**Rail-mounted forging manipulator for open-die presses**

**Who and why**
- We build to order for single forges, six machines a year.
- The forge's crane can't turn and feed a hot bar accurately between press strokes.
- The manipulator must hold the bar by one end and place it under the press.

**What it must do**
- Carry 160 kN at a load moment of 400 kN m, measured from the jaws.
- Grip round bars of 200 to 950 mm.
- Hold the bar's axis anywhere from 1,055 mm above the floor (loading stand) to 1,775 mm (highest dies), without tilting it.
- Shift the bar sideways 180 mm each way, tilt it 6° each way and aim it 4° to either side.
- Turn it endlessly at 18 r/min.
- Travel at least 14 m at 500 mm/s.
- Give way 130 mm lengthwise, and downward, when the press moves the bar.

**Site**
- Two floor channels, 135 mm deep, 700 mm wide and 23.6 m long, are centred 1,700 mm from the track's middle. Rails are A120 at 3,100 mm gauge, with heads at floor level.
- A service channel of the same depth lies between them.
- Supply is 400 V three-phase, 186 kW.
- Expect radiant heat from bars at 1,200 °C, falling scale and press shock.

**Limits**
- Plan size: 11.5 x 5.3 m, tongs included.
- Mass: 110 t with its track, for the foundation's sake.
- Raised walkways to ISO 14122-3.

**Cost**
- Works cost of €900,000 a machine at most. Tooling for one order must pay for itself within that order.

The designer's answer:

**A long bar held by one end**

400 kN m at 160 kN puts the bar's centre 2.5 m ahead of the jaws. With the jaw pins 1.88 m ahead of the frames' front and the front wheels 0.78 m behind it, the load tips the carriage with 160 x 5.16 = 826 kN m. I estimate the carriage at 82 t, or 804 kN, so its centre of mass must lie more than 1.03 m behind the front wheels. I estimate 1.8 m, a margin of about 1.75.

Solid side frames would be easy ballast. But the frame's outline covers 13.4 m², and at 460 mm thick that is 48 t a side, which breaks the 110 t limit. I use welded boxes of 60 mm plate instead, and let the power unit at the rear do the balancing. Standing the tank (1.7 m) and the cabinet and accumulators (1.5 m) in line behind the frames would make the machine 2.17 + 6.75 + 1.7 + 1.5 = 12.1 m long. So the tank stands on ledges between the frames, with a deck above it.

Driven wheels would be the simplest travel drive. Under full load, though, the rear pair carries only about 130 kN, and at a friction of 0.15 it pulls 19 kN. Driving the front pair as well would take four drives, and their pull would still depend on scale and grease on the rails. Two pinions on racks pull whatever lies on the rails. Each drive gives 18 kN m at a pitch radius of 300 mm, so the pair gives 120 kN; accelerating 98 t at 1 m/s² takes 98 kN. Only the left wheels guide, while the right ones have wider treads and take up gauge error.

At each end, two buffers of 28 kJ meet the frames. An overrun under power brings 12 kJ of motion and 145 kN x 0.2 m = 29 kJ from the drives, 41 kJ in all.

**Lifting without tilting**

A carrier hinged only at its rear, 4.6 m from the jaws, would tilt the bar by 9° over the 720 mm of lift. Vertical slides would keep it level, but their guides would face falling scale and press shock. I hang the carrier from two levers of equal reach, tied by links. It then rises level, and it can swing when the press moves the bar.

Hydraulics suit this, because accumulators on the lift and recoil cylinders turn the same cylinders into springs. Electric screws would need separate spring packs.

Lifted parts weigh up to 34 t by my estimate. With the bar that is 494 kN on a reach of 1.245 m, or 615 kN m with the levers level. Two cylinders of 160 mm bore push 844 kN at 21 MPa. Their arm is 781 mm at the bottom, where they give 660 kN m against 566 needed, and more than 830 mm from mid-lift upward.

The load hangs 4.97 m ahead of the front hangers, and the tilt cylinders hold the tail 2.15 m behind them. They need 160 x 4.97 / 2.15 = 370 kN and have 840.

For the side shift, a separate slideway would be one more guide to keep clean. The 200 mm cross shaft that carries the hangers does the job as the plunger of two cylinders. At 10.5 MPa it pushes 330 kN, against about 130 kN of friction: 0.15 x (160 + 370 + 334) kN for bar, tilt force and lifted parts. Side aim comes from two king pins in a cardan ring and one cross cylinder. Stopping the bar from 2°/s in 0.2 s takes about 70 kN m; 290 are there.

**Turning and gripping near the heat**

The grip cylinder sits at the spindle's cool rear end, turns with it and is fed through a rotary union. A 250 mm rod runs forward through the hollow spindle to a slider, whose links spread the arms' tails. At 21 MPa, each jaw presses with about 960 kN on a 200 mm bar and 740 kN on one of 950 mm.

At every turn the spindle bends to and fro. Bar and tongs (about 6 t) put some 850 kN m on it at the front bearing. Just behind, where the section is 590 mm outside and 390 mm inside, 726 kN m on 16.3 million mm³ gives 45 MPa. At the front bearing it is 42 MPa, but the shoulder's 4 mm fillet multiplies that, so fatigue there must be worked out. The rear bearing locates the spindle and the front one floats, so heat can lengthen it.

Two motors turn the ring gear through 14-tooth pinions: 5.86 kN m x 4 x 2 = 47 kN m. That turns the full load with its centre about 290 mm off the axis. Motors of 160 cm³ would give 60 kN m, but at 18 r/min they would take 369 of the pumps' 370 l/min and leave nothing for leakage, so these have 125 cm³.

**Plate, tube and a few patterns**

Six machines a year and the cost limit rule out forging dies. Frames, levers, hangers and carrier are flame-cut plate and sawn tube in S355, welded together. The cross tubes' flanges are faced after welding, and both spindle bearing seats are finished in line in the welded carrier. Wheels, spindle, tong head, arms and jaws are sand-cast in 42CrMo4, which needs only patterns. It asks for draft, open cores and a little grinding stock. One 100 mm pin serves eight lever joints. Racks come in eight lengths a side, each screwed and dowelled so that it can be changed alone.

I buy the bearings, all cylinders but the side shift's, motors with reducers and brakes, pumps, valves, accumulators and cabinet. Thirteen valves stand on one manifold. Most of their hoses run along the frames' inner walls or loop over to levers and carrier, with slack for the movements. The supply cable is to follow in a drag chain, which isn't in the model yet; its trays lie below the floor.

Track and trays go down first, then the frames on their wheels, joined by dowelled cross tubes. The carrier is built up on a stand and lowered between them. The levers follow from above, then the tongs, tank, deck and piping. The lower arm comes in from the front and is raised into place. For service, the pumps lift out through the deck, the tank has two cleaning covers, and the front spindle seal is split.

**Against the brief**

- **Load and moment:** tilt force is enough at both ends of travel. Lift force has 16% in hand, less pin friction, which must be worked out; so must the jaws' hold on the bar, upright and level. The whole load path is then to be tested with a proof load.
- **Bars of 200 to 950 mm:** the opening is met, from 170 to over 1,000 mm. Above about 620 mm a bar rests on the edges of the jaws' vees, so its hold is to be tested.
- **Axis height:** met, 1,055 to 1,775 mm, with one catch. I estimate that an empty jaw fallen to its stop sweeps a radius of 1,085 mm, so at the lowest level it would strike the floor if the open tongs turned, or if upright ones opened fully. An interlock, not written yet, must therefore take empty jaws to lie at their stops. From the encoders of lift, tilt, rotation and grip, it must block any turning, opening, lowering or tilting that would bring a jaw to the floor, so that nobody pushes a hot jaw back by hand.
- **Shift, tilt, aim:** met, with 200 mm, 7° and 5° each way. When aim and recoil are added to the other movements, the controller must keep the carrier off frames, links and floor.
- **Giving way:** 150 mm lengthwise, met. Spring rates, and the downward yield, are to be tested.
- **Travel:** 16 m, met. 500 mm/s takes about 200 of the pumps' 370 l/min, met.
- **18 r/min:** takes 288 of the pumps' 370 l/min, which leaves 82 for leakage: met by this sum. Speed and torque are to be tested; turning while travelling draws on the accumulators.
- **Plan size:** 10.3 x 4.75 m with the tongs fully forward, met.
- **Mass:** 96 t with track, met by estimate; to be weighed.
- **Channels and rails:** met for the track. The cable trays end 1.17 m behind the sole plates; the buyer must say whether the service channel reaches that far. A supply box of 170 mm would stand 35 mm above the floor, so this one is 120 mm high. The steel hood over it is screwed to the channel's floor, and its top lies 5 mm below the forge's.
- **Supply:** 172 kW at the shafts is 185 kW at 93% efficiency; grease pump and 24 V supply add 1.4 kW, which just misses the limit. The pumps' power must be capped, and the draw tested.
- **ISO 14122-3:** missed. Between railing sections as little as 28 mm is clear, where 75 to 120 is asked, so the hoops must be shortened. An outer railing of 780 mm would be 320 mm too low, so it is 1,100 mm high, like the one round the well, and the gate matches it. Both railings have toe plates of 100 mm and knee rails at 600 mm, which leaves gaps of 488 and 467 mm where 500 is allowed.
- **Heat:** jaw life in a low-alloy steel is to be tested, and the front seals' temperature worked out. Against scale, the rails have scrapers; the racks still need them.
- **Cost:** not costed. The price, and the patterns' payback within one order, must be worked out before release. Cut plate, sand castings and repeated pins serve it.

design.py (build123d, millimetres) builds the pieces and their assembly, and ends with product, the parts list, where each made piece names the folder of its shop programs. Part 1 of 5:

FILE: design.py
"""Rail-bound hydraulic forging manipulator, 160 kN / 400 kN m.

x runs across the track, y rearward from the front wall, z up. Heights count from the rail heads, which are level with
the forge's floor; the assembly is raised by FLOOR, so that it stands on the bottom of the rail channels.
"""
from contextlib import contextmanager
from math import acos, atan2, cos, degrees, dist, hypot, pi, radians, sin, sqrt, tan, asin

from build123d import *


# ---- Fits and fastenings
PLAY, PRESS, FLOAT, LEAD_IN, SKIM = 0.1, 0.05, 0.5, 2, 0.5
BUSH_PRESS, BUSH_PLAY = 0.09, 0.15  # the bore is larger by what pressing closes it, and a film of grease
WELD_GAP = 0.1  # the welder dresses each fit-up to a root gap of 1 to 2, and the beads aren't drawn
PITCH = {6: 1, 10: 1.5, 12: 1.75, 16: 2, 18: 1, 20: 2.5, 22: 1.5, 27: 2, 30: 3.5, 36: 4, 42: 4.5, 48: 2, 72: 2, 100: 3}
CLEAR = {6: 6.6, 10: 11, 12: 13.5, 16: 17.5, 20: 22, 30: 33, 36: 39, 42: 45}
KEEPER_L, KEEPER_W, KEEPER_T, KEEPER_PITCH, KEEPER_BITE = 160, 50, 12, 100, 12  # axle holder after DIN 15058
PIN_PROUD, KEEPER_PLAY = 28, 0.4
LIP = 2  # a wiper or rod seal is this much under its rod
NIPPLE, NIPPLE_H, GREASE_HOLE, VENT, HOSE_THREAD, HOSE_NIPPLE = 22, 20, 8, 10, 27, 35
LUG_T, LUG_GAP, LUG_R, LUG_BASE, LUG_REACH, EYE_PIN = 40, 140, 90, 260, 200, 80
# The reducers are ordered with the full-depth 25 degree spline that the shop hobs, in place of DIN 5480 135 x 4 x 32
SPLINE_MODULE, SPLINE_TEETH, SPLINE_ANGLE, SPLINE_SHIFT, SPLINE_BORE, SPLINE_PLAY = 4, 32, 25, 0.25, 124, 0.25
SPLINE_D = SPLINE_MODULE * (SPLINE_TEETH + 2 + 2 * SPLINE_SHIFT)
OUTPUT_D, WASHER_D, WASHER_T = 180, 170, 12

# ---- Track
GAUGE, TRAVEL_FORWARD, TRAVEL_BACK = 3100, 11400, 4600
RAIL_H, RAIL_HEAD, RAIL_FOOT, RAIL_TOE, RAIL_CHIN, RAIL_L = 105, 120, 220, 20, 35, 11470  # DIN 536 A120
SOLE_L, SOLE_W, SOLE_T, SOLE_X, CLIPS = 5880, 660, 30, 1700, 9  # grouted into the floor channel
STOP_L, STOP_T, BUFFER_D, BUFFER_L, BUFFER_STROKE, BUFFER_Z, STRIKER = 300, 100, 95, 590, 200, -52, (4050, 4450)
MODULE, GEAR_W, BACKLASH, RACK_BACKLASH, RACK_ROOT, RACK_X = 20, 90, 0.9, 0.3, 10.2, 1860
RACKS, RACK_TEETH, TEETH_AHEAD = 8, 35, 193.5  # lengths a side, teeth of each, and teeth ahead of the pinion as drawn
RACK_L, RACK_SEAT, RACK_DOWEL, RACK_HOLE_Z = RACK_TEETH * pi * MODULE, (40, 60), (25, 120), -75
RACK_SCREWS = [(u, RACK_HOLE_Z) for u in (-990, -330, 330, 990)]
FLAG, SWITCH_D, SWITCH_AT, SWITCH_BRACKET = (700, 40, 20), 18, (1833, 4080, 40), (74, 50, 12)
TRAY, TRAY_L, TRAY_Y, SUPPLY_BOX = (300, 130, 8), 4600, 3700, (260, 400, 120)  # for the trailing cable, whose trays lie under the floor's level
SUPPLY_HOOD = [(-280, 0), (-212, 0), (-212, 122), (212, 122), (212, 0), (280, 0)]  # over the supply box, and under the floor's level too
FEEDER, TRAYS, SUPPLY_WAY = 60, 2, 120  # the trailing cable, and the trays on each side of the gap by which it comes in
GLIDE_RAIL = (250, FEEDER, 6)
SUPPLY_Y, LOWER_RUN_Z = TRAY_Y - SUPPLY_WAY / 2, TRAY[2] + FEEDER / 2 + 1 - RAIL_H - SOLE_T
UPPER_RUN_Z = LOWER_RUN_Z + 11 * FEEDER

# ---- Carriage; outlines are (y, z) or (y, z, radius)
FRAME_W, FRAME_T, RIM_T, RIM_R, RIM_INSET = 460, 60, 20, 60, 20
FRAME_IN, FRAME_OUT, FRAME_GAP = (GAUGE - FRAME_W) / 2, (GAUGE + FRAME_W) / 2, FRAME_W - 2 * FRAME_T
SILL, FRAME_L, TOWER, SHELF, FOOT_Z = 80, 6750, (4200, 3270), (6080, 1600), 680
FRONT = [(RIM_T, SILL), (RIM_T, 370), (230, 610), (480, 610), (1700, 3110)]
RIB_YS, RIB_L, RIB_T = (2450, 3350), 2950, 30
SILL_YS, SILL_DRAIN = (1200, 5160), 40  # the frame's floor, between its wheels
SEAMS, SEAM_BEVEL = (1090, 2500), 5  # butt welds across the outer plate
STOP_BUTTON_ZS, FRAME_WAY, INNER_WAY, OUTER_WAY = (1400, 2600), 40, (5700, 1400), (3980, 300)
FRONT_PIVOT, REAR_PIVOT = (1820, 2790), (3970, 2925)
PIVOT_PIN, SLEEVE_D, SLEEVE_L, CAP_D, CAP_T, CAP_PCD, CAP_SCREWS = 220, 380, 590, 420, 30, 310, 6
CROSS_YS, CROSS_Z, CROSS_D, CROSS_WALL, CROSS_L = (1500, 4900, 6300), 380, 508, 40, 2 * (FRAME_IN - 20)
FRAME_DOWEL, CROSS_DOWELS = (40, 100), [(-230, -230), (230, 230)]
FRONT_CROSS, FRONT_CROSS_D = (CROSS_YS[0], 300), 356
CROSS_FLANGE, CROSS_BOLTS = (760, 580, 50 - SKIM), [(u, v) for u in (-320, 320) for v in (-220, -110, 0, 110, 220)]
PLUGS, PLUG_D, PLUG_H, PLUG_L, PLUG_THREAD, RELIEF = [(780, 780), (1650, 1720), (3070, 650)], 150, 30, 50, 72, (69, -8, 0)
DRAINS = [(390, 200), (1020, 200), (3510, 1030)]
NAME_PLATE, NAME_PLATE_AT = (440, 400, 4), (1320, 1630)
STEP, STEPS = (460, 260, 30), [(5920, 1170), (6300, 560)]
SCRAPER_T, SCRAPER_PLAY, SCRAPER_SIDE, SCRAPER_SCREWS = 20, 2, 15, [(90, 106), (145, 106)]
BRACKET, BRACKET_YS, BRACKET_ZS = (80, 400, 12), (2500, 3400, 4400), [850 + 62 * k for k in range(6)]
RIM_BACK = RIM_INSET + RIM_T
TOP_RIM = [(FRONT[-1][0], FRONT[-1][1] - RIM_BACK), (TOWER[0] - RIM_BACK, TOWER[1] - RIM_BACK), (TOWER[0] - RIM_BACK, SHELF[1] - RIM_INSET)]
SHELF_RIM = [(TOWER[0] - RIM_BACK, SHELF[1] - RIM_BACK), (SHELF[0] - RIM_BACK, SHELF[1] - RIM_BACK), (SHELF[0] - RIM_BACK, FOOT_Z)]
FOOT_RIM = [(SHELF[0] - RIM_BACK, FOOT_Z - RIM_T), (FRAME_L - RIM_T, FOOT_Z - RIM_T), (FRAME_L - RIM_T, SILL)]
LAMP_Y, LAMP_D, LAMP_POST, LAMP_SEAT = 3400, 159, 240, 12
WHEEL_YS, WHEEL_D, WHEEL_W, FLANGE_D, AXLE, AXLE_SEAT = (780, 5580), 700, 200, 760, 170, 170.15
# Only the left wheels guide, with 5 of play in all between their sloped flanges; the right ones float, and take up 12 of gauge error each way
TREAD_W, FLOATING_TREAD_W = 122, 146
WHEEL_HUB, WHEEL_RIM, WHEEL_WEB, WHEEL_SHOULDER, HUB_COVER, HUB_PCD = 400, 560, 90, 240, (370, 236, 16), 320
WHEEL_BEARING, PINION_BEARING, FRONT_BEARING, REAR_BEARING = (170, 260, 67), (140, 210, 53), (600, 800, 150), (560, 750, 140)  # 23034, 23028, 239/600, 239/560
PINION_HOUSING, DRIVE_SPIGOT = PINION_BEARING[1] + 0.02, 6  # H7; the same bore centres the reducer
TRAVEL_TEETH, PINION_SHOULDER, DRIVE_SOCKET, PINION_SEAT = 30, 160, 130, RACK_X - FRAME_IN
NECKS, NECK_COVE = [(118, -48, -2), (118, PINION_SEAT - 46, PINION_SEAT)], 8
SPLINES = [(-DRIVE_SOCKET, NECKS[0][1]), (PINION_SEAT, PINION_SEAT + GEAR_W - 1)]
HOBBED = [(SPLINES[0][0], SPLINES[0][1] + NECK_COVE), (SPLINES[1][0] - NECK_COVE, SPLINES[1][1])]
PINION_AT = (4250, MODULE * (TRAVEL_TEETH / 2 - 1))
RETAINER_D, RETAINER_T, RETAINER_PCD, RETAINER_BORE = 310, 20, 265, 190
DRIVE_FLANGE, DRIVE_PCD, DRIVE_SCREWS, DRIVE_FOOT = 380, 335, 12, 30
OUTPUT_COLLAR = (OUTPUT_D + 30, DRIVE_SOCKET + 10, DRIVE_SOCKET + 30)
GUARD = [(3850, 90), (3850, 470), (4100, 680), (4400, 680), (4650, 470), (4650, 90)]
GUARD_W, GUARD_T, GUARD_R, POST_D, GUARD_POSTS = 294, 6, 20, 40, [(3900, 140), (4600, 140), (4250, 645)]

# ---- Levers
SHAFT_AT, LIFT_TOP, LIFT_FOOT, HORN = (590, 2595), (1000, 2560), (1250, 860), 650
FRONT_TUBE, REAR_TUBE, TUBE_D, TUBE_WALL = (930, 3110), (3420, 3160), 440, 40
LEVER_IN, LEVER_T, LEVER_GAP, LEVER_PIN, SHIM_T = 1120, 40, 110, 100, 4
LEVER_W, PIVOT_PIN_L = 2 * LEVER_T + LEVER_GAP, FRAME_IN + SLEEVE_L - LEVER_IN
LEVER_OUT, LEVER_MID = LEVER_IN + LEVER_W, LEVER_IN + LEVER_W / 2
HUB_D, HUB_BORE, LINK_T, LINK_EYE, LINK_W, LINK_BORE, LINK_BUSH = 340, 250, 100, 110, 150, 120, LEVER_GAP - 1
LEVER_WEB_T, LEVER_WEB_OFF = 30, 110  # between the front lever's twin plates, above the line from torque tube to hub
LEVER_WEB_MITRES = [degrees(asin(2 * LEVER_WEB_OFF / d)) for d in (TUBE_D, HUB_D)]
LEVER_WEB_ENDS = (sqrt(TUBE_D**2 / 4 - LEVER_WEB_OFF**2), dist(FRONT_TUBE, FRONT_PIVOT) - sqrt(HUB_D**2 / 4 - LEVER_WEB_OFF**2))
FRONT_HORN, REAR_HORN = [(y, z - HORN) for y, z in (FRONT_PIVOT, REAR_PIVOT)]
SPAN = (REAR_PIVOT[0] - FRONT_PIVOT[0], REAR_PIVOT[1] - FRONT_PIVOT[1])
SHAFT_D, SHAFT_L, SHAFT_NOSE, SHAFT_TAPER, SHAFT_SEAT, SHAFT_BUSH, SHIFT = 200, 2990, 8, 30, 230, 130, 200
BARREL_D, BARREL_PCD, BARREL_SCREWS, BARREL_CAP, CAP_SPIGOT, PORT, PORT_BACK = 290, 260, 12, 30, 40, 18, 70
CAP_GROOVE, CAP_SEAL, YOKE_FEED, LEVER_WAYS = (210, -20, -8), (205.5, 232, 7.5), 170, [(1150, 2780), (1255, 2830)]
WIPER, BARREL_SEAT, BARREL_BUSH, CROWN, ROD_SEAL_L, SEAL_SLEEVE = (215, 12), 225, (20, 140), (0.25, 40), 20, (208, 40, 229)
BUSH_FEED, BARREL_STEP = sum(BARREL_BUSH) / 2, BARREL_BUSH[1] + ROD_SEAL_L + 2 + SEAL_SLEEVE[1]
BARREL_L = SHAFT_L / 2 + SHIFT + CAP_SPIGOT - LEVER_IN

# ---- Hangers and carrier
AXIS_Z, AXIS_LOW, AXIS_HIGH, TONG_TURN = 1350, 1055, 1775, 3
HANGER_X, HANGER_T, HANGER_W, HANGER_PIN_Z, TRUNNION = 800, 140, 318, 2200, (SHAFT_AT[0], 1070)
YOKE_D, YOKE_R, YOKE_T, EAR_T, EAR_W, COLLAR_L, COLLAR_PIN, COLLAR_PIN_L = 340, 230, 200, 70, 220, 120, 50, 320
GUSSET, GUSSET_T, GUSSET_OFF = [(0, 0), (490, 0), (290, -260), (0, -260)], 30, 90
STRAP = (2 * HANGER_X - YOKE_T, 320, 100)  # it bridges the collar, so that the yoke stiffens the shaft
BRACE_AT, BRACE_D, BRACE_WALL, BRACE_L, BRACE_RIB_X, BRACE_RIB_T = (865, 1990), 159, 25, 2 * HANGER_X - HANGER_T, 460, 80
WEB_Y, WEB_T, WEB_FOOT, WEB_ARCH, HANGER_LUG_R, COPE_R = 825, 50, 1400, 520, 105, 12
TRUNNION_D, TRUNNION_SEAT, TRUNNION_DEPTH, TRUNNION_BORE = 150, 140, 190, 180
RING_T, RING_R, RING_OPEN, RING_FLAT, RING_TOP, RING_BOTTOM, RING_HALF, KING_PAD = 200, 660, 505, 480, 630, 700, 720, 230
KING_PIN, KING_BORE, KING_DEPTH, THRUST_T = 120, 140, 100, 9.3
TRUNNION_GROOVE, TRUNNION_HEAD = (120, -128.5, -111.5), (210, HANGER_X + HANGER_T / 2 - RING_HALF + 2, HANGER_X + HANGER_T / 2 - RING_HALF + 27)
TRUNNION_SCREW = RING_HALF + sum(TRUNNION_GROOVE[1:]) / 2
HOUSING_D, HOUSING_FEED, BODY_D, BODY_WALL, BODY_END, BEARING_FLOAT, COVER_SPIGOT = 940, 45, 813, 50, 3000, 5, 8
NOSE_Y, BODY_Y = TRUNNION[0] - RING_T / 2, TRUNNION[0] + RING_T / 2
HOUSING_Y = NOSE_Y - BEARING_FLOAT - FRONT_BEARING[2]
HOUSING_LS = (FRONT_BEARING[2] + 2 * BEARING_FLOAT + COVER_SPIGOT, REAR_BEARING[2] + 2 * PLAY)  # the front bearing floats, the rear one locates
HOUSING_DS, HOUSING_FEED_ZS = (HOUSING_D - 1, HOUSING_D), (BEARING_FLOAT + FRONT_BEARING[2] / 2, REAR_BEARING[2] / 2)
OUTRIGGER_Y, OUTRIGGER_T, TILT_X = 2440, 100, 620
TILT_TOP, TILT_FOOT = [(y + SPAN[0], z + SPAN[1]) for y, z in (SHAFT_AT, TRUNNION)]
RECOIL_FRONT = (980, 1700)
RECOIL_REAR = (OUTRIGGER_Y - LUG_REACH, RECOIL_FRONT[1])
SWING_FOOT, SWING_TIP = (LUG_REACH - FRAME_IN, 2150, 560), (480, 2150, 730)
COVER_D, COVER_T, COVER_SCREWS, FRONT_SEAL, REAR_SEAL = 1020, 27, 12, (650, 690, 20), (560, 610, 25)
THRUST_PLATE = (HOUSING_D - 20, 700, 25)

# ---- Spindle and rotation drive
SPINDLE_D, SPINDLE_CORE, SPINDLE_WAY, SPINDLE_BORE, SEAT_FIT, SEAT_FILLET = 590, 390, 264, 289.5, 0.08, 4  # the seats are n6
SPIGOT_D, SPIGOT, RECESS, FLANGE_FILLET, SET_COLLAR, DISTANCE_D, DISTANCE_L, ROD_FEED = 560, 20, 45, 20, 60, 610, 50, (240, 217.5)
SLEEVE_PLAY, COLLAR_SCREWS = 0.3, 6
HEAD_FACE, HEAD_FLANGE_D, HEAD_FLANGE_T, SPINDLE_FLANGE_T, HEAD_PCD, HEAD_BOLTS = 180, 980, 100, 90, 860, 24
CASE_Y, SPINDLE_END, WIPER_Y = BODY_END + 100, BODY_END + REAR_BEARING[2] + DISTANCE_L, HEAD_FACE - SPIGOT + RECESS
RING_TEETH, PINION_TEETH, TOOTH_SHIFT = 56, 14, 0.4
PINION_ANGLES, GEAR_CENTRES = (45, 135), MODULE * (RING_TEETH + PINION_TEETH) / 2
CASE_T, CASE_DEPTH, CASE_R, CASE_LOBE, CASE_WALL, CASE_DOWEL = 40, 160 - SKIM, 650, 270, 60, (25, 80)
COVER_Y, CASE_FEED = CASE_Y + CASE_T + CASE_DEPTH, (0, 600)
GEAR_PCD, GEAR_BOLTS, DOWEL_D, DOWEL_L = 470, 12, 30, 100
GRIP_BORE, GRIP_OD, GRIP_ROD, GRIP_FLANGE, GRIP_L, UNION_D, UNION_L = 320, 400, 180, 100, 800, 200, 220
UNION_Y, OUTPUT_TIP = SPINDLE_END + GEAR_W + GRIP_L, SPINDLE_END + 1 - COVER_Y - CASE_T
UNION_LUG, ARM_W, ARM_T, ARM_R, ARM_SCREWS = (UNION_Y + UNION_L, UNION_D / 2 + 50), 80, 12, 20, (430, 500)
TORQUE_ARM = [(COVER_Y + CASE_T, 540), (COVER_Y + CASE_T, 320), (UNION_LUG[0], 320), (UNION_LUG[0], 115)]

# ---- Tongs; outlines are (y, distance from the axis)
FULCRUM, TAIL, JAW_PIN_AT, SLIDER_R, GRIP_LINK = (-1030, 280), (-730, 720), (-1880, 355), 105, 720
LOAD_ARM = 2500  # 400 kN m at 160 kN
ARM_SHUT, ARM_OPEN = 7.6, 31
OPEN_CIRCLE = 2 * (AXIS_LOW - 15)  # the open arms turn clear of the floor at the lowest level axis
FULCRUM_PIN, FULCRUM_BORE, TAIL_PIN, TAIL_BORE, TONG_PIN, TONG_BORE, TONG_BUSH = 200, 230, 200, 230, 150, 170, 80
NECK_R, NECK_FRONT, NECK_BORE, HEAD_FRONT, HEAD_HALF, ARM_HALF, WEB_HALF = 330, (365, -1000), 500, -1340, 370, 222, 141
FORK_HALF, JAW_HALF, JAW_APEX, JAW_DEPTH, JAW_BACK, JAW_VEE, SIDE_GAP = 390, 290, 145, 235, 125, 120, 3
FORK_BOSS, BOSS_HALF, JAW_HUB = 330, FORK_HALF + 15, 230
SLOT_HALF, SLOT_END_R, SLOT_COVE, SLOT_FLARE_R, NECK_CORE = 150, 140, 120, 150, 400  # the links' slot in the neck
FORK_COVE, JAW_PLAY = 150, 1  # inside the fork, where the hot jaw has room to grow on each side
JAW_TEETH, TOOTH_PITCH, TOOTH_DEPTH, TOOTH_CREST = 10, 50, 16, 6  # they bite into the hot bar
END_PLAY, PIN_SUNK, PIN_SCREWS = 0.5, 3, [(-45, 0), (45, 0)]
ROD_D, ROD_SEAT, ROD_BUSH, ROD_WIPER, ROD_L, STUD, STUD_ENDS = 250, 280, 300, 20, 2770, 72, (55, 85)
SLIDER_T, SLIDER_BACK, SLIDER_EYE, GRIP_LINK_T, GRIP_LINK_W, GRIP_EYE, TAIL_EYE = 2 * TONG_BUSH, 140, 120, 60, 160, 100, 150
SLIDER_BOSS, SLIDER_BOSS_L, SLIDER_BOSS_R, ROD_SOCKET = 140, 40, 2, 42  # the slider's spigot in the rod's end
SET_SCREW, PIN_SET_SCREW, SET_SOCKET, SET_ANGLE, TAIL_KEEPER = 30, 40, 16, -62, 290
LOCK_BAR, LOCK_PITCH, LOCK_ANGLE = (320, 70, 12), 270, 115
STOP_PLATE, STOP_SCREWS = (720, 380, 30), [(u, v) for u in (-300, 300) for v in (-120, 120)]

# Grease ways: from a pin's upper (1) or lower (-1) end, so deep
GREASE_WAYS = {"Pivot pin": {-1: LEVER_W / 2}, "Upper king pin": {1: 230}, "Lower king pin": {1: 275}, "Fulcrum pin": {1: 230, -1: 230}}

# ---- Deck and power unit
DECK_HALF, DECK_WING, DECK_WELL, DECK_END, DECK_T, BEAM = 2370, 6400, 5100, 7900, 20, (100, 200, 8)
DECK_Z, DECK_BACK = SHELF[1] + BEAM[1] + DECK_T, FRAME_IN + BEAM[0]
RAILING_D, RAILING_WALL, RAILING_H, RAILING_R, KNEE_D, KNEE_Z = 42, 3, 1100, 100, 25, 600  # heights after ISO 14122-3
TOE_PLATE, TOE_PLATES = (100, 6), {"Front": 560, "Side": 1480, "Left": 2145, "Wing": 940, "Back": 2790}  # section, and the outer ones' lengths
HOOPS = {"End": 520, "Side": 1350, "Wing": 880, "Back": 2640, "Well": 2730, "Flank": 820}
WELL_HOOPS, ENTRY_Y = ("Well", "Flank"), 5760
LADDER_X, RUNG_PITCH, RUNGS, LADDER_FOOT = DECK_HALF - 50, 280, 5, 370  # on the far side, under the gate
# Each railing: its hoop, where it starts, its heading, and the posts between the hoop's legs
RAILINGS = [("Back", (-HOOPS["Back"] / 2, DECK_END - 50), 0, 2), ("End", (50 - DECK_HALF, ENTRY_Y), 90, 0), ("Well", (HOOPS["Well"] / 2, DECK_WELL + 50), 180, 2)] + [
    row for s in (-1, 1) for row in (
        ("End", (s * (DECK_HALF - 50), TOWER[0] + 55), 90 + 90 * s, 0), ("Side", (s * (DECK_HALF - 50), TOWER[0] + 140), 90, 2),
        ("Wing", (s * (DECK_HALF - 50), DECK_WING - 50), 90 + 90 * s, 1), ("Side", (s * (DECK_BACK - 50), DECK_END - 120), -90, 0),
        ("Flank", (s * (DECK_BACK - 20), TOWER[0] + 60 + HOOPS["Flank"] * (s > 0)), -90 * s, 0))]
TANK_Y, TANK_L, TANK_W, TANK_H, TANK_T, TANK_R, TANK_Z, TANK_FLOOR = 4950, 1700, 2260, 780, 6, 20, 760, 12
TANK_TOP = TANK_Z + TANK_FLOOR + TANK_H + TANK_T
TANK_WALL = [(-TANK_W / 2, -TANK_L / 2), (-TANK_W / 2, TANK_L / 2), (TANK_W / 2 + TANK_T, TANK_L / 2)]
MANHOLE, MANHOLE_RING, MANHOLE_PCD, MANHOLE_SCREWS, MANHOLE_T, GASKET_T = 450, (560, 30), 505, 8, 12, 2.5
SIGHT_BOSS, SIGHT_GLASSES = (90, 48, 25), [(700, 480), (700, 660)]  # lowest and highest oil level
BAFFLE, BAFFLE_Y, RETURN_PIPE, DRAIN_PIPE = (1800, 700, TANK_T), 5500, (114, 106, 660), (38, 32, 500)
LEDGE, TANK_SCREWS = (160, 60, 1100), [(x, y) for x in (-1230, 1230) for y in (5050, 5950)]
PUMPS, PUMP_WELL, PUMP_PCD = [(-450, 5900), (450, 5900)], 460, 620
MANIFOLD, MANIFOLD_AT, VALVES, VALVE_PITCH, GALLERY, PORT_THREAD = (1840, 240, 340 - SKIM), (0, 5370), 13, 130, 70, 35
GALLERIES, PORT_ZS, HOSE_BORE = {"P": (0, 65), "T": (55, 170)}, {"A": 245, "B": 295}, 20
# The valves' mounting face is ISO 4401-07, with pilot oil taken inside the valve: ports, screws by thread, locating pins, and its middle
VALVE_PORTS, VALVE_PORT = {"P": (50, 14.3), "T": (18.3, 14.3), "A": (34.1, 55.6), "B": (65.9, 55.6)}, 17.5
VALVE_SCREWS = {10: [(0, 0), (101.6, 0), (101.6, 69.9), (0, 69.9)], 6: [(34.1, -1.6), (50, 71.5)]}
VALVE_PINS, VALVE_MIDDLE = [(76.6, 0), (18.3, 69.9)], (50, 35)
VALVE_BODY, VALVE_PILOT, VALVE_FOOT, SANDWICH, SHIFT_VALVE = (92, 230, 95), (46, 200, 110), 45, (92, 200, 70), 5
# Sandwich valves, from the manifold up, under the side shift's valve and those of the travel and rotation motors
STACKS = {SHIFT_VALVE: ("Reducing valve", "Holding valve")} | {number: ("Cross-port relief valve",) for number in (-4, -1, 1, 4)}
FOOT_T, CABINET, BUTTON_AT = 20, (1160, 480, 1200), (-580, 0, 1000)
BOSS_D, BOSS_T, BREATHER_AT, LEVEL_SWITCH_AT, BEAM_CAP = 120, 40, (-1030, 5025), (1030, 5025), 5
DECK_WAY, CRUSH_SLEEVE, SUMP_AT, DRAIN_BOSS, DRAIN_XS = 80, (27, 19), (0, 5600), (60, HOSE_THREAD, 25), (790, 700)
RETURN_AT, FEED_AT, SIGNALS_AT = (1050, 5290), (-550, 7620), (-370, 7720)  # the return hose, the supply cable and the switches' cables pass the deck here
TOW_ARM, TOW_ARM_FOOT, TOW_ARM_R, TOW_BOLT_PITCH = (250, 1280, DECK_T), 80, 20, 180
DECK_SCREWS = [(s * (FRAME_IN + FRAME_T / 2), y) for s in (-1, 1) for y in (4500, 5300, 5900)]
# Units on the deck: middle, and half the spacing of their four screws
DECK_UNITS = {"Cabinet": ((400, 7560), (640, 180)), "Accumulator station": ((-850, 6950), (150, 560)), "Oil cooler": ((1920, 4700), (150, 300)),
              "Grease pump": ((1000, 5700), (130, 130))}

UP = (Align.CENTER, Align.CENTER, Align.MIN)
DOWN = (Align.CENTER, Align.CENTER, Align.MAX)


# ======== Plane geometry
def polar(r, angle, centre=(0, 0)):
    return (centre[0] + r * cos(radians(angle)), centre[1] + r * sin(radians(angle)))


def heading(a, b):
    return degrees(atan2(b[1] - a[1], b[0] - a[0]))


def swung(point, centre, angle):
    return polar(dist(point, centre), heading(centre, point) + angle, centre)


def circle_of(pcd, count, centre=(0, 0), start=0):
    return [polar(pcd / 2, start + 360 * k / count, centre) for k in range(count)]


def corners(centre, half):
    return [(centre[0] + i * half[0], centre[1] + j * half[1]) for i in (-1, 1) for j in (-1, 1)]


def keeper_offset(pin):
    return pin / 2 - KEEPER_BITE + KEEPER_W / 2


def keeper_holes(centre, pin, angle):
    return [polar(KEEPER_PITCH / 2, angle + turn, polar(keeper_offset(pin), angle, centre)) for turn in (-90, 90)]


def lever_angle(height):
    """The angle that raises the tong axis from its drawn height to the one given."""
    arm, drop = dist(SHAFT_AT, FRONT_PIVOT), SHAFT_AT[1] - FRONT_PIVOT[1]
    return degrees(asin((drop + height - AXIS_Z) / arm) - asin(drop / arm))


def valve_face(*points, x=0):
    """Points of the mounting face, whose long side lies along y."""
    return [(x + VALVE_MIDDLE[1] - v, VALVE_MIDDLE[0] - u) for u, v in points]


def lift_stroke(height):
    return dist(LIFT_FOOT, swung(LIFT_TOP, FRONT_PIVOT, -lever_angle(height))) - dist(LIFT_FOOT, LIFT_TOP)


def slider_y(opening):
    y, r = swung(TAIL, FULCRUM, -opening)
    return y + sqrt(GRIP_LINK**2 - (r - SLIDER_R) ** 2)


ROOF = heading(*TOP_RIM[:2])
LAMP_AT = (LAMP_Y, TOP_RIM[0][1] + (LAMP_Y - TOP_RIM[0][0]) * tan(radians(ROOF)) + RIM_T / cos(radians(ROOF)))
SLIDER_AT = (slider_y(0), SLIDER_R)
GRIP_SHUT, GRIP_OPEN = round(SLIDER_AT[0] - slider_y(-ARM_SHUT)), round(slider_y(ARM_OPEN) - SLIDER_AT[0])
GRIP_PISTON, ROD_SHOULDER = 120 + GRIP_SHUT, SLIDER_AT[0] + SLIDER_BACK + ROD_L - SPINDLE_END - GEAR_W
PINIONS = [polar(GEAR_CENTRES, a) for a in PINION_ANGLES]
CASE_SCREWS = [polar(CASE_R - CASE_WALL / 2, a) for a in (200, 235, 270, 305, 340)] + [(0, PINIONS[0][1] + CASE_LOBE - CASE_WALL / 2)] + [
    polar(CASE_LOBE - CASE_WALL / 2, a + turn, p) for a, p in zip(PINION_ANGLES, PINIONS) for turn in (-45, 45)]
VALVE_XS = [(k - (VALVES - 1) / 2) * VALVE_PITCH for k in range(VALVES)]
LINE_ZS = [DECK_Z + z for z in (*PORT_ZS.values(), MANIFOLD[2] + 145)]
CASE_DOWELS = [polar(CASE_R - CASE_WALL / 2, a) for a in (210, 330)]
RUNG_ZS = [DECK_Z - RUNG_PITCH * (k + 1) for k in range(RUNGS)]
MANIFOLD_SCREWS = (MANIFOLD[0] / 2 - 40, MANIFOLD[1] / 2 - 35)
PORT_X = valve_face(VALVE_PORTS["A"])[0][0]

# Welded mill-type cylinders, made to order: bore, rod, barrel, pin, eye width, pin to pin as drawn, stroke inward and outward
CYLINDERS = {
    "Lift": (160, 110, 194, LEVER_PIN, 104, dist(LIFT_FOOT, LIFT_TOP), -round(lift_stroke(AXIS_LOW)), round(lift_stroke(AXIS_HIGH))),
    "Tilt": (160, 100, 200, EYE_PIN, 60, dist(TILT_TOP, TILT_FOOT), 265, 265),
    "Recoil": (140, 90, 170, EYE_PIN, 60, dist(RECOIL_REAR, RECOIL_FRONT), 140, 140),
    "Swing": (140, 90, 170, EYE_PIN, 60, dist(SWING_FOOT, SWING_TIP), 340, 390),
}
EYE_R, PISTON_L, GLAND_L = 90, 90, 100
EYES = {EYE_PIN: (EYE_R, 125, LUG_GAP), LEVER_PIN: (110, 160, LEVER_GAP)}  # by pin: the eye's radius, its ball, and the gap of its fork
# The suspension's gas springs: their side of the barrel and their places along it. Lift has both on the piston side, recoil one on each
GAS_SPRINGS, SPRING_BLOCK = {"Lift": (90, (225, 410)), "Recoil": (-90, (330, 850))}, 50
PORT_SIDE = {"Lift": 90, "Tilt": 0, "Recoil": 90, "Swing": 0}


# ======== Sketches and features that many pieces share
def outline(points):
    """A polygon; a third number rounds that corner."""
    area = sum(a[0] * b[1] - b[0] * a[1] for a, b in zip(points, points[1:] + points[:1]))
    with BuildSketch() as sketch:
        Polygon(*[p[:2] for p in (points if area > 0 else points[::-1])], align=None)
        for u, v, *radius in points:
            if radius:
                fillet(sketch.vertices().sort_by_distance((u, v, 0))[0], radius[0])
    return sketch.sketch


def belt(circles):
    """The outline that wraps circles (u, v, radius) anticlockwise; a negative radius is a hollow."""
    spans = []
    for a, b in zip(circles, circles[1:] + circles[:1]):
        normal = heading(a, b) - degrees(acos((a[2] - b[2]) / dist(a[:2], b[:2])))
        spans.append((polar(a[2], normal, a), polar(b[2], normal, b), polar(1, normal + 90)))
    with BuildSketch() as sketch:
        with BuildLine():
            for (start, end, way), following in zip(spans, spans[1:] + spans[:1]):
                Line(start, end)
                TangentArc(end, following[0], tangent=way)
        make_face()
    return sketch.sketch


def bent(path, thickness, radius):
    """The edge view of a bent sheet that lies on the left of a path."""
    ways = [heading(a, b) for a, b in zip(path, path[1:])]
    near, far = [path[0]], [polar(thickness, ways[0] + 90, path[0])]
    for point, before, after in zip(path[1:], ways, ways[1:]):
        turn = (after - before + 180) % 360 - 180
        near.append((*point, radius + thickness * (turn > 0)))
        far.append((*polar(thickness / cos(radians(turn / 2)), before + turn / 2 + 90, point), radius + thickness * (turn < 0)))
    return outline(near + [path[-1], polar(thickness, ways[-1] + 90, path[-1])] + far[::-1])


def gear(teeth, shift=0):
    """20 degree involute teeth with fully rounded roots; a gap lies on +x."""
    pitch, angle = MODULE * teeth / 2, radians(20)
    base, tip = pitch * cos(angle), pitch + MODULE * (1 + shift)
    form = max(base, pitch - MODULE * (0.8 - shift))

    def flank(r, k, side):
        roll = acos(base / r)
        gap = (MODULE * (pi / 2 - 2 * shift * tan(angle)) + BACKLASH) / (2 * pitch) - (tan(angle) - angle) + (tan(roll) - roll)
        return polar(r, 360 * k / teeth + side * degrees(gap))

    with BuildSketch() as sketch:
        with BuildLine():
            for k in range(teeth):
                down = ThreePointArc(*[flank(r, k, -1) for r in (tip, (tip + 2 * form) / 3, form)])
                TangentArc(flank(form, k, -1), flank(form, k, 1), tangent=down % 1)
                ThreePointArc(*[flank(r, k, 1) for r in (form, (tip + 2 * form) / 3, tip)])
                ThreePointArc(flank(tip, k, 1), polar(tip, 360 * (k + 0.5) / teeth), flank(tip, k + 1, -1))
        make_face()
    return sketch.sketch


def spline(hub=False):
    """The shaft's section, or the hub's opening; a gap lies on +x."""
    pitch, angle = SPLINE_MODULE * SPLINE_TEETH / 2, radians(SPLINE_ANGLE)
    root, tip = (SPLINE_BORE / 2, SPLINE_D / 2 + 0.4) if hub else (pitch - SPLINE_MODULE * (1.25 - SPLINE_SHIFT), SPLINE_D / 2)

    def flank(r, k, side):
        roll = acos(pitch * cos(angle) / r)
        gap = (SPLINE_MODULE * (pi / 2 - 2 * SPLINE_SHIFT * tan(angle)) + SPLINE_PLAY * (not hub)) / (2 * pitch) - (tan(angle) - angle) + (tan(roll) - roll)
        return polar(r, 360 * k / SPLINE_TEETH + side * degrees(gap))

    with BuildSketch() as sketch:
        with BuildLine():
            for k in range(SPLINE_TEETH):
                ThreePointArc(*[flank(r, k, -1) for r in (tip, (tip + root) / 2, root)])
                Line(flank(root, k, -1), flank(root, k, 1))
                ThreePointArc(*[flank(r, k, 1) for r in (root, (tip + root) / 2, tip)])
                ThreePointArc(flank(tip, k, 1), polar(tip, 360 * (k + 0.5) / SPLINE_TEETH), flank(tip, k + 1, -1))
        make_face()
    return sketch.sketch


def dog_bone(length, eyes, width):
    with BuildSketch() as sketch:
        Rectangle(length, width, align=(Align.MIN, Align.CENTER))
        for x, eye in zip((0, length), eyes):
            with Locations((x, 0)):
                Circle(eye)
        fillet([v for v in sketch.vertices() if abs(abs(v.Y) - width / 2) < 1e-3], 10)
    return sketch.sketch


def holes(d, *points, plane=Plane.XY):
    """Through holes, square to the plane. A tapped hole has its thread's major diameter."""
    with Locations(plane), Locations(*points):
        Hole(d / 2)


def blind(d, depth, *points, plane):
    """Drilled holes that go into the plane and end in the drill's point."""
    with Locations(plane), Locations(*points):
        Cylinder(d / 2, depth, align=DOWN, mode=Mode.SUBTRACT)
        with Locations((0, 0, -depth)):
            Cone(0, d / 2, d / 2 / tan(radians(59)), align=DOWN, mode=Mode.SUBTRACT)


def tapped(d, depth, *points, plane):
    """Blind threads, drilled three pitches deeper."""
    blind(d - PITCH[d], depth + 3 * PITCH[d], *points, plane=plane)
    with Locations(plane), Locations(*points):
        Cylinder(d / 2, depth, align=DOWN, mode=Mode.SUBTRACT)


def round_edges(part, d):
    """The round edges of one diameter, from the lowest up."""
    return part.edges().filter_by(GeomType.CIRCLE).filter_by(lambda edge: abs(2 * edge.radius - d) < 0.005).sort_by(Axis.Z)


def steps(*rows, plane=Plane.XY, mode=Mode.ADD):
    """Round steps (diameter, from, to) along the plane's normal."""
    for d, start, end in rows:
        with Locations(plane.offset(start)):
            Cylinder(d / 2, end - start, align=UP, mode=mode)


def tube(outside, bore, length):
    with BuildPart() as part:
        Cylinder(outside / 2, length, align=UP)
        Hole(bore / 2)
    return part.part


def flat(length, width, thickness):
    with BuildPart() as part:
        Box(length, width, thickness, align=UP)
    return part.part


def folded(path, thickness, radius, width):
    with BuildPart() as part:
        extrude(bent(path, thickness, radius), width)
    return part.part


def bush(bore, seat, length, flange=0, thrust=THRUST_T, feed=0):
    """A bronze bush, pressed in to z = 0; its thrust flange stands above that, and feed is the depth of its grease hole."""
    with BuildPart() as part:
        steps((seat + BUSH_PRESS, -length, 0))
        if flange:
            steps((flange, 0, thrust))
        Hole((bore + BUSH_PLAY) / 2)
        rims = part.edges().filter_by(GeomType.CIRCLE).group_by(Axis.Z)
        chamfer(rims[0] + rims[-1], 1)
        if feed:
            steps((GREASE_HOLE, 0, seat), plane=Plane((0, 0, -feed), z_dir=(1, 0, 0)), mode=Mode.SUBTRACT)
    return part.part


def grease_way(face, end, depth):
    """From a nipple in the upper (1) or lower (-1) end face along the axis, and across to the bush."""
    mouth = Plane((0, 0, face), z_dir=(0, 0, end))
    blind(NIPPLE - PITCH[NIPPLE], depth + 10, (0, 0), plane=mouth)
    tapped(NIPPLE, 15, (0, 0), plane=mouth)
    steps((GREASE_HOLE, 0, PIVOT_PIN), plane=Plane((0, 0, face - end * depth), z_dir=(1, 0, 0)), mode=Mode.SUBTRACT)


def pin(d, grip, kept=True, greased=None):
    """A ground pin from z = 0 down; a kept one stands proud, with a slot for its keeper plate."""
    with BuildPart() as part:
        steps((d - PLAY, -grip, PIN_PROUD * kept))
        chamfer(part.edges().filter_by(GeomType.CIRCLE), LEAD_IN)
        if kept:
            with Locations((d / 2 - KEEPER_BITE - KEEPER_PLAY, 0, -KEEPER_PLAY)):
                Box(d, d, KEEPER_T + 2 * KEEPER_PLAY, align=(Align.MIN, Align.CENTER, Align.MIN), mode=Mode.SUBTRACT)
        for end, depth in GREASE_WAYS.get(greased, {}).items():
            grease_way(PIN_PROUD * kept if end > 0 else -grip, end, depth)
    return part.part


# ======== Track
def make_sole_plate():
    with BuildPart() as part:
        Box(SOLE_W, SOLE_L, SOLE_T, align=UP)
        holes(CLEAR[30], *[(x, k * SOLE_L / 6) for x in (-290, 290) for k in (-2.5, -1.5, -0.5, 0.5, 1.5, 2.5)])  # for the foundation's bolts
    return part.part


def make_rack():
    """One length, with fully rounded roots; it ends in the middle of a gap."""
    pitch, slope = pi * MODULE, tan(radians(20))
    mouth = pitch / 4 + MODULE * slope + RACK_BACKLASH / 2
    with BuildPart() as part:
        with BuildSketch():
            Rectangle(RACK_L - 1, RAIL_H, align=(Align.CENTER, Align.MAX))
            gap = outline([(-mouth, 0), (0, -mouth / slope, RACK_ROOT), (mouth, 0)])
            with GridLocations(pitch, 0, RACK_TEETH + 1, 1):
                add(gap, mode=Mode.SUBTRACT)
        extrude(amount=GEAR_W)
        holes(CLEAR[20], *RACK_SCREWS)
        holes(RACK_DOWEL[0], (0, RACK_HOLE_Z))
    return part.part


def make_rack_seat():
    with BuildPart() as part:
        with Locations((0, RACK_SEAT[1] / 2 - RAIL_H)):
            Box(round(RACK_L) - 40, RACK_SEAT[1], RACK_SEAT[0], align=UP)
        holes(20, *RACK_SCREWS)
        holes(RACK_DOWEL[0], (0, RACK_HOLE_Z))  # reamed with the rack, once a gauge has set the pitch across the joint
    return part.part


def make_limit_flag():
    return flat(*FLAG)


def make_end_stop():
    """It lies under the floor's level, in the rail's channel."""
    with BuildPart() as part:
        extrude(outline([(0, -RAIL_H), (STOP_L, -RAIL_H), (STOP_L, BUFFER_Z, 20), (STOP_L / 2, -5, 20), (0, -5)]), STOP_T)
        tapped(48, 65, (0, 0), plane=Plane((0, BUFFER_Z, STOP_T / 2), z_dir=(-1, 0, 0)))
    return part.part


def channel(width, height, wall):
    with BuildPart() as part:
        with BuildSketch():
            Rectangle(width, height, align=(Align.CENTER, Align.MIN))
            with Locations((0, wall)):
                Rectangle(width - 2 * wall, height, align=(Align.CENTER, Align.MIN), mode=Mode.SUBTRACT)
        extrude(amount=TRAY_L)
    return part.part


def make_cable_tray():
    return channel(*TRAY)


def make_glide_rail():
    """It stands on its legs in a front tray, level with the trailing cable's lower run, and carries the upper run."""
    return channel(*GLIDE_RAIL)


def make_supply_guard():
    """A hood that keeps feet and scale off the supply box."""
    with BuildPart() as part:
        add(folded(SUPPLY_HOOD, TRAY[2], 12, SUPPLY_BOX[0] - 5))
        holes(CLEAR[12], *corners((0, SUPPLY_BOX[0] / 2), (256, 80)), plane=Plane.XZ)  # for screws into the channel's floor
    return part.part


# ======== Side frames
def frame_outline():
    radii = (RIM_R + 2, RIM_R + 2, RIM_R + RIM_T - 2)
    return outline([FRONT[0], *[(*p, r) for p, r in zip(FRONT[1:], radii)], FRONT[-1], (*TOWER, 100), (TOWER[0], SHELF[1]), (*SHELF, 80),
                    (SHELF[0], FOOT_Z, 30), (FRAME_L, FOOT_Z, 60), (FRAME_L, SILL)])


def strake_outline(low, high):
    with BuildSketch() as sketch:
        add(frame_outline())
        add(outline([(STRIKER[0], SILL + 10), (STRIKER[0], -85, 5), (STRIKER[1], -85, 5), (STRIKER[1], SILL + 10)]))  # meets the buffers
        with Locations((0, low)):
            Rectangle(FRAME_L, high - low, align=(Align.MIN, Align.MIN), mode=Mode.INTERSECT)
    return sketch.sketch


def strake(low, high):
    """The frame's outer skin between two heights, bevelled along its seams."""
    with BuildPart() as part:
        extrude(strake_outline(low, high), FRAME_T)
        chamfer([edge for edge in part.edges().filter_by(Axis.X) if round(edge.center().Y) in SEAMS], SEAM_BEVEL)
        for d, centres in ((SLEEVE_D + WELD_GAP, (FRONT_PIVOT, REAR_PIVOT)), (PLUG_THREAD, PLUGS), (48, DRAINS)):
            for centre in centres:
                if low < centre[1] < high:
                    holes(d, centre)
    return part.part


def make_outer_plate():
    with BuildPart() as part:
        add(strake(-RAIL_H, SEAMS[0]))
        holes(AXLE_SEAT, *[(y, WHEEL_D / 2) for y in WHEEL_YS])
        holes(PINION_HOUSING, PINION_AT)
        chamfer(round_edges(part, AXLE_SEAT) + round_edges(part, PINION_HOUSING), 1)
        holes(16, *circle_of(RETAINER_PCD, 4, PINION_AT, 45))
        holes(POST_D + WELD_GAP, *GUARD_POSTS)
        holes(FRAME_WAY, OUTER_WAY)
    return part.part


def make_middle_strake():
    return strake(*SEAMS)


def make_top_strake():
    return strake(SEAMS[1], TOWER[1])


def make_inner_plate():
    with BuildPart() as part:
        extrude(frame_outline(), FRAME_T)
        holes(SLEEVE_D + WELD_GAP, FRONT_PIVOT, REAR_PIVOT)
        holes(80, *[(y, CROSS_Z) for y in CROSS_YS])  # the cross tubes breathe into the frame
        holes(FRAME_DOWEL[0], *[(y + u, CROSS_Z + v) for y in CROSS_YS for u, v in CROSS_DOWELS])
        holes(30, *[(y + u, CROSS_Z + v) for y in CROSS_YS for u, v in CROSS_BOLTS])
        for y in WHEEL_YS:
            holes(AXLE_SEAT, (y, WHEEL_D / 2))
            holes(16, *keeper_holes((y, WHEEL_D / 2), AXLE, 90))
        holes(PINION_HOUSING, PINION_AT)
        chamfer(round_edges(part, AXLE_SEAT) + round_edges(part, PINION_HOUSING), 1)
        holes(FRAME_WAY, INNER_WAY)
        holes(20, *circle_of(DRIVE_PCD, DRIVE_SCREWS, PINION_AT, 180 / DRIVE_SCREWS))
        tapped(16, 45, *[(FRAME_T / 2, y) for x, y in DECK_SCREWS if x > 0], plane=Plane.ZX.offset(SHELF[1]))
    return part.part


def frame_end(path, width):
    with BuildPart() as part:
        extrude(bent(path, RIM_T, RIM_R), width)
        holes(16, *[(z, width / 2 + s * x) for x, z in SCRAPER_SCREWS for s in (-1, 1)], plane=Plane.YZ.offset(min(path, key=lambda p: p[1])[0]))
    return part.part


def make_front_cover():
    return frame_end(FRONT, FRAME_W)


def button_rim(path, height):
    with BuildPart() as part:
        add(folded(path, RIM_T, RIM_R, FRAME_GAP))
        holes(20, (height, FRAME_GAP / 2), plane=Plane.YZ.offset(path[-1][0]))
    return part.part


def make_top_rim():
    return button_rim(TOP_RIM, STOP_BUTTON_ZS[1])


def make_shelf_rim():
    return button_rim(SHELF_RIM, STOP_BUTTON_ZS[0])


def make_foot_rim():
    return frame_end(FOOT_RIM, FRAME_GAP)


def make_frame_rib():
    with BuildPart() as part:
        Box(FRAME_GAP, RIB_L, RIB_T, align=UP)
        holes(160, *[(0, k * RIB_L / 3) for k in (-1, 0, 1)])
    return part.part


def make_sill_plate():
    """It closes the frame's box against twisting, and each bay drains through it"""
    bays = (SILL_YS[0], *RIB_YS, SILL_YS[1])
    with BuildPart() as part:
        with Locations((0, sum(SILL_YS) / 2)):
            Box(FRAME_GAP, SILL_YS[1] - SILL_YS[0], RIM_T, align=UP)
        holes(SILL_DRAIN, *[(0, (a + b) / 2) for a, b in zip(bays, bays[1:])])
    return part.part


def make_pivot_sleeve():
    with BuildPart() as part:
        add(tube(SLEEVE_D, PIVOT_PIN, SLEEVE_L))
        chamfer(round_edges(part, PIVOT_PIN), LEAD_IN)
        tapped(20, 40, *circle_of(CAP_PCD, CAP_SCREWS), plane=Plane.XY.offset(SLEEVE_L))
    return part.part


def make_pivot_pin():
    with BuildPart() as part:
        add(pin(PIVOT_PIN, PIVOT_PIN_L, kept=False, greased="Pivot pin"))
        tapped(20, 40, *circle_of(PIVOT_PIN / 2, 2), plane=Plane.XY)
    return part.part


def make_pivot_cap():
    with BuildPart() as part:
        Cylinder(CAP_D / 2, CAP_T, align=UP)
        holes(CLEAR[20], *circle_of(CAP_PCD, CAP_SCREWS), *circle_of(PIVOT_PIN / 2, 2))
    return part.part


def make_cross_tube():
    return tube(CROSS_D, CROSS_D - 2 * CROSS_WALL, CROSS_L)


def make_cross_flange():
    """Both flanges of a tube are faced to length after welding; the dowels are reamed with the frames squared."""
    with BuildPart() as part:
        with BuildSketch():
            RectangleRounded(*CROSS_FLANGE[:2], 50)
        extrude(amount=CROSS_FLANGE[2])
        holes(CROSS_D + WELD_GAP, (0, 0))
        holes(CLEAR[30], *CROSS_BOLTS)
        holes(FRAME_DOWEL[0], *CROSS_DOWELS)
    return part.part


def make_inspection_plug():
    with BuildPart() as part:
        steps((PLUG_D, 0, PLUG_H), RELIEF, (PLUG_THREAD, -PLUG_L, RELIEF[1]))  # M72 x 2 behind a relief
        rims = part.edges().filter_by(GeomType.CIRCLE).sort_by(Axis.Z)
        chamfer([rims[0], rims[-1]], LEAD_IN)
        blind(12, 14, *circle_of(100, 2), plane=Plane.XY.offset(PLUG_H))  # for a pin spanner
    return part.part


def make_name_plate():
    return flat(*NAME_PLATE)


def make_step():
    return flat(*STEP)


def make_rail_scraper():
    """A pair pushes scale off the rail ahead of the wheel."""
    flank = RAIL_HEAD / 2 + SCRAPER_SIDE
    with BuildPart() as part:
        extrude(outline([(2, SCRAPER_PLAY), (flank, SCRAPER_PLAY), (flank, -40), (110, -40, 10), (175, 60, 20), (175, 135, 10), (62, 135, 10), (62, 70, 10), (2, 70)]), SCRAPER_T)
        holes(CLEAR[16], *SCRAPER_SCREWS)
    return part.part

def make_hose_bracket():
    with BuildPart() as part:
        with Locations((0, (BRACKET_ZS[0] + BRACKET_ZS[-1]) / 2)):
            Box(*BRACKET, align=UP)
        holes(46, *[(0, z) for z in BRACKET_ZS])  # a hose's nut passes
    return part.part


def make_switch_bracket():
    with BuildPart() as part:
        Box(*SWITCH_BRACKET, align=(Align.MIN, Align.CENTER, Align.MIN))
        holes(SWITCH_D, (SWITCH_AT[0] - FRAME_OUT, 0))
    return part.part


def make_keeper_plate():
    with BuildPart() as part:
        with BuildSketch():
            RectangleRounded(KEEPER_W, KEEPER_L, 6)
        extrude(amount=KEEPER_T)
        holes(CLEAR[16], *circle_of(KEEPER_PITCH, 2, start=90))
    return part.part


def make_clevis_lug():
    with BuildPart() as part:
        extrude(belt([(0, 0, LUG_R), (-LUG_REACH, 0, LUG_BASE / 2)]), LUG_T)
        split(bisect_by=Plane.YZ.offset(-LUG_REACH))
        holes(EYE_PIN, (0, 0))
        holes(16, *keeper_holes((0, 0), EYE_PIN, 180))
    return part.part


def make_front_cross_tube():
    """Slimmer and lower than the others, so that the carrier can tilt at its lowest."""
    return tube(FRONT_CROSS_D, FRONT_CROSS_D - 2 * CROSS_WALL, CROSS_L)


def make_lift_lug():
    with BuildPart() as part:
        extrude(belt([(*LIFT_FOOT, 110), (1080, 555, -150), (*FRONT_CROSS, 220)]), LEVER_T)  # the hollow lets a flange bolt pass
        holes(FRONT_CROSS_D + WELD_GAP, FRONT_CROSS)
        holes(LEVER_PIN, LIFT_FOOT)
        holes(16, *keeper_holes(LIFT_FOOT, LEVER_PIN, heading(LIFT_FOOT, FRONT_CROSS)))
    return part.part


def make_front_flange():
    """The front cross tube's flange, whose ear is the outer lug of the lift cylinder."""
    ear = (LIFT_FOOT[0] - CROSS_YS[0], LIFT_FOOT[1] - CROSS_Z)
    with BuildPart() as part:
        with BuildSketch():
            RectangleRounded(*CROSS_FLANGE[:2], 50)
            add(belt([(*ear, 110), (0, 0, 220)]))
        extrude(amount=CROSS_FLANGE[2])
        holes(FRONT_CROSS_D + WELD_GAP, (0, FRONT_CROSS[1] - CROSS_Z))
        holes(LEVER_PIN, ear)
        holes(CLEAR[30], *CROSS_BOLTS)
        holes(FRAME_DOWEL[0], *CROSS_DOWELS)
    return part.part


# ======== Wheels and travel drive
def wheel_section(tread_w):
    seat, side, tread, flange = (WHEEL_BEARING[1] - PRESS) / 2, WHEEL_W / 2, WHEEL_D / 2, FLANGE_D / 2
    half = [(WHEEL_SHOULDER / 2, side - WHEEL_BEARING[2]), (seat, side - WHEEL_BEARING[2]), (seat, side - LEAD_IN), (seat + LEAD_IN, side),
            (WHEEL_HUB / 2 - 5, side, 6), (WHEEL_HUB / 2 + 5, WHEEL_WEB / 2, 25), (WHEEL_RIM / 2 - 5, WHEEL_WEB / 2, 25),
            (WHEEL_RIM / 2 + 5, side, 6), (flange, side, 8), (flange, tread_w / 2 + 5, 8), (tread, tread_w / 2, 6)]
    return half + [(r, -z, *radius) for r, z, *radius in half[::-1]]


def wheel(tread_w):
    with BuildPart() as part:
        revolve(Plane.XZ * outline(wheel_section(tread_w)), Axis.Z)
        for s in (-1, 1):
            tapped(16, 35, *circle_of(HUB_PCD, 4), plane=Plane((0, 0, s * WHEEL_W / 2), (1, 0, 0), (0, 0, s)))
    return part.part


def make_wheel():
    return wheel(TREAD_W)


def make_floating_wheel():
    return wheel(FLOATING_TREAD_W)


def make_hub_cover():
    with BuildPart() as part:
        add(tube(*HUB_COVER))
        holes(CLEAR[16], *circle_of(HUB_PCD, 4))
    return part.part


def make_axle():
    return pin(AXLE, FRAME_W)


def make_axle_spacer():
    return tube(200, AXLE, (FRAME_GAP - WHEEL_W) / 2 - FLOAT)


def make_hub_spacer():
    return tube(200, AXLE, WHEEL_W - 2 * WHEEL_BEARING[2])


def pinion_shaft_blank():
    """z = 0 is the frame's inner face; the hob runs out in the necks."""
    d, _, width = PINION_BEARING
    with BuildPart() as part:
        steps(*[(SPLINE_D, *span) for span in SPLINES], *NECKS, (d + 0.04, NECKS[0][2], NECKS[1][1]), (PINION_SHOULDER, DRIVE_SPIGOT + width + FLOAT, FRAME_W - width - FLOAT))
        rims = [level.sort_by(SortBy.RADIUS)[-1] for level in part.edges().filter_by(GeomType.CIRCLE).group_by(Axis.Z)]
        chamfer([rims[0], *rims[2:-2], rims[-1]], 1)
    return part.part


def make_pinion_shaft():
    with BuildPart() as part:
        add(pinion_shaft_blank())
        fillet(round_edges(part, NECKS[0][0]), NECK_COVE)
        for start, end in HOBBED:
            with BuildSketch(Plane.XY.offset(start)):
                Circle(SPLINE_D)
                add(spline(), mode=Mode.SUBTRACT)
            extrude(amount=end - start, mode=Mode.SUBTRACT)
        tapped(16, 35, (0, 0), plane=Plane.XY.offset(SPLINES[1][1]))
    return part.part


def make_pinion_sleeve():
    return tube(PINION_SHOULDER, PINION_BEARING[0] + 0.3, PINION_SEAT - FRAME_W + FLOAT)


def make_travel_pinion():
    with BuildPart() as part:
        extrude(gear(TRAVEL_TEETH), GEAR_W)
        extrude(spline(hub=True), GEAR_W, mode=Mode.SUBTRACT)
    return part.part


def make_end_washer():
    return tube(WASHER_D, CLEAR[16], WASHER_T)


def make_bearing_retainer():
    with BuildPart() as part:
        add(tube(RETAINER_D, RETAINER_BORE, RETAINER_T))
        holes(CLEAR[16], *circle_of(RETAINER_PCD, 4, start=45))
    return part.part


def make_guard_hood():
    return folded(GUARD, GUARD_T, GUARD_R, GUARD_W)


def make_guard_side():
    with BuildPart() as part:
        with BuildSketch():
            add(outline([(*p, GUARD_R) for p in GUARD]))
            offset(amount=GUARD_T)
        extrude(amount=GUARD_T)
        holes(CLEAR[16], *GUARD_POSTS)
    return part.part


def make_guard_post():
    with BuildPart() as part:
        steps((POST_D, -FRAME_T, GUARD_W))
        tapped(16, 40, (0, 0), plane=Plane.XY.offset(GUARD_W))
    return part.part


# ======== Levers and side shift
def front_lever_plate(inner):
    with BuildPart() as part:
        extrude(belt([(*SHAFT_AT, 195), (*LIFT_TOP, 170), (1380, 2130, -260), (*FRONT_HORN, 120), (*FRONT_PIVOT, 320), (*FRONT_TUBE, 255)]), LEVER_T)
        holes(BARREL_D + WELD_GAP, SHAFT_AT)
        holes(HUB_D + WELD_GAP, FRONT_PIVOT)
        holes(LEVER_PIN, LIFT_TOP, FRONT_HORN)
        holes(70, *LEVER_WAYS)
        if inner:
            holes(TUBE_D + WELD_GAP, FRONT_TUBE)
            holes(16, *keeper_holes(LIFT_TOP, LEVER_PIN, 90), *keeper_holes(FRONT_HORN, LEVER_PIN, 90))
    return part.part


def rear_lever_plate(inner):
    with BuildPart() as part:
        extrude(belt([(*REAR_TUBE, 255), (*REAR_HORN, 120), (*REAR_PIVOT, 225)]), LEVER_T)
        holes(HUB_D + WELD_GAP, REAR_PIVOT)
        holes(LEVER_PIN, REAR_HORN)
        if inner:
            holes(TUBE_D + WELD_GAP, REAR_TUBE)
            holes(16, *keeper_holes(REAR_HORN, LEVER_PIN, 90))
    return part.part


def make_front_lever_inner():
    return front_lever_plate(inner=True)


def make_front_lever_outer():
    return front_lever_plate(inner=False)


def make_rear_lever_inner():
    return rear_lever_plate(inner=True)


def make_rear_lever_outer():
    return rear_lever_plate(inner=False)


def make_torque_tube():
    length = 2 * (LEVER_OUT - LEVER_T)
    with BuildPart() as part:
        add(tube(TUBE_D, TUBE_D - 2 * TUBE_WALL, length))
        steps((10, 0, TUBE_D), plane=Plane((0, 0, length / 2), z_dir=(1, 0, 0)), mode=Mode.SUBTRACT)  # vent for welding
    return part.part


def make_tilt_arm():
    with BuildPart() as part:
        extrude(belt([(*TILT_TOP, 110), (REAR_TUBE[0] - 20, REAR_TUBE[1] - 40, 290)]), LUG_T)
        holes(TUBE_D + WELD_GAP, REAR_TUBE)
        holes(EYE_PIN, TILT_TOP)
        holes(16, *keeper_holes(TILT_TOP, EYE_PIN, 0))
    return part.part


def make_lever_hub():
    with BuildPart() as part:
        add(tube(HUB_D, HUB_BORE, LEVER_W))
        chamfer(round_edges(part, HUB_BORE), 1)
    return part.part


def make_lever_web():
    """It ties the twin plates into one beam against the side shift's thrust. Its mitred ends lie on torque tube and hub"""
    (start, end), low, high = LEVER_WEB_ENDS, LEVER_WEB_OFF - LEVER_WEB_T / 2, LEVER_WEB_OFF + LEVER_WEB_T / 2
    front, rear = [LEVER_WEB_T / 2 * tan(radians(mitre)) for mitre in LEVER_WEB_MITRES]
    with BuildPart() as part:
        extrude(outline([(start + front, low), (end - rear, low), (end + rear, high), (start - front, high)]), LEVER_GAP)
    return part.part


def make_lever_bush():
    return bush(PIVOT_PIN, HUB_BORE, LEVER_W - 5, flange=290, thrust=THRUST_T - SHIM_T)


def make_lever_shim():
    """Its thickness is chosen at assembly, to leave the lever its end play between the frames"""
    return tube(310, PIVOT_PIN + 1, SHIM_T)


def make_lever_pin():
    return pin(LEVER_PIN, LEVER_W)


def make_synchronising_link():
    with BuildPart() as part:
        extrude(dog_bone(hypot(*SPAN), (LINK_EYE, LINK_EYE), LINK_W), LINK_T)
        for x in (0, hypot(*SPAN)):
            holes(LINK_BORE, (x, 0))
            steps((NIPPLE, 0, LINK_EYE + 1), plane=Plane((x, 0, LINK_T / 2), z_dir=(0, -1, 0)), mode=Mode.SUBTRACT)
    return part.part


def make_link_bush():
    return bush(LEVER_PIN, LINK_BORE, LINK_BUSH, feed=LINK_BUSH / 2)


def make_shift_barrel():
    """A plunger cylinder: wiper, bush and seal lie at its mouth, and the shaft's end runs free. The oil port faces rearward, the grease nipple forward."""
    end = Plane.XY.offset(BARREL_L)
    with BuildPart() as part:
        add(tube(BARREL_D, WIPER[0], BARREL_L))
        blind(BARREL_SEAT, BARREL_L - BARREL_BUSH[0], (0, 0), plane=end)
        blind(SHAFT_SEAT, BARREL_L - BARREL_STEP, (0, 0), plane=end)
        chamfer([round_edges(part, WIPER[0])[0], round_edges(part, SHAFT_SEAT)[-1]], LEAD_IN)
        tapped(16, 35, *circle_of(BARREL_PCD, BARREL_SCREWS, start=180 / BARREL_SCREWS), plane=end)
        for d, z, side in ((HOSE_THREAD, BARREL_L - PORT_BACK, 1), (NIPPLE, BUSH_FEED, -1)):
            steps((d, 0, BARREL_D), plane=Plane((0, 0, z), z_dir=(side, 0, 0)), mode=Mode.SUBTRACT)
    return part.part
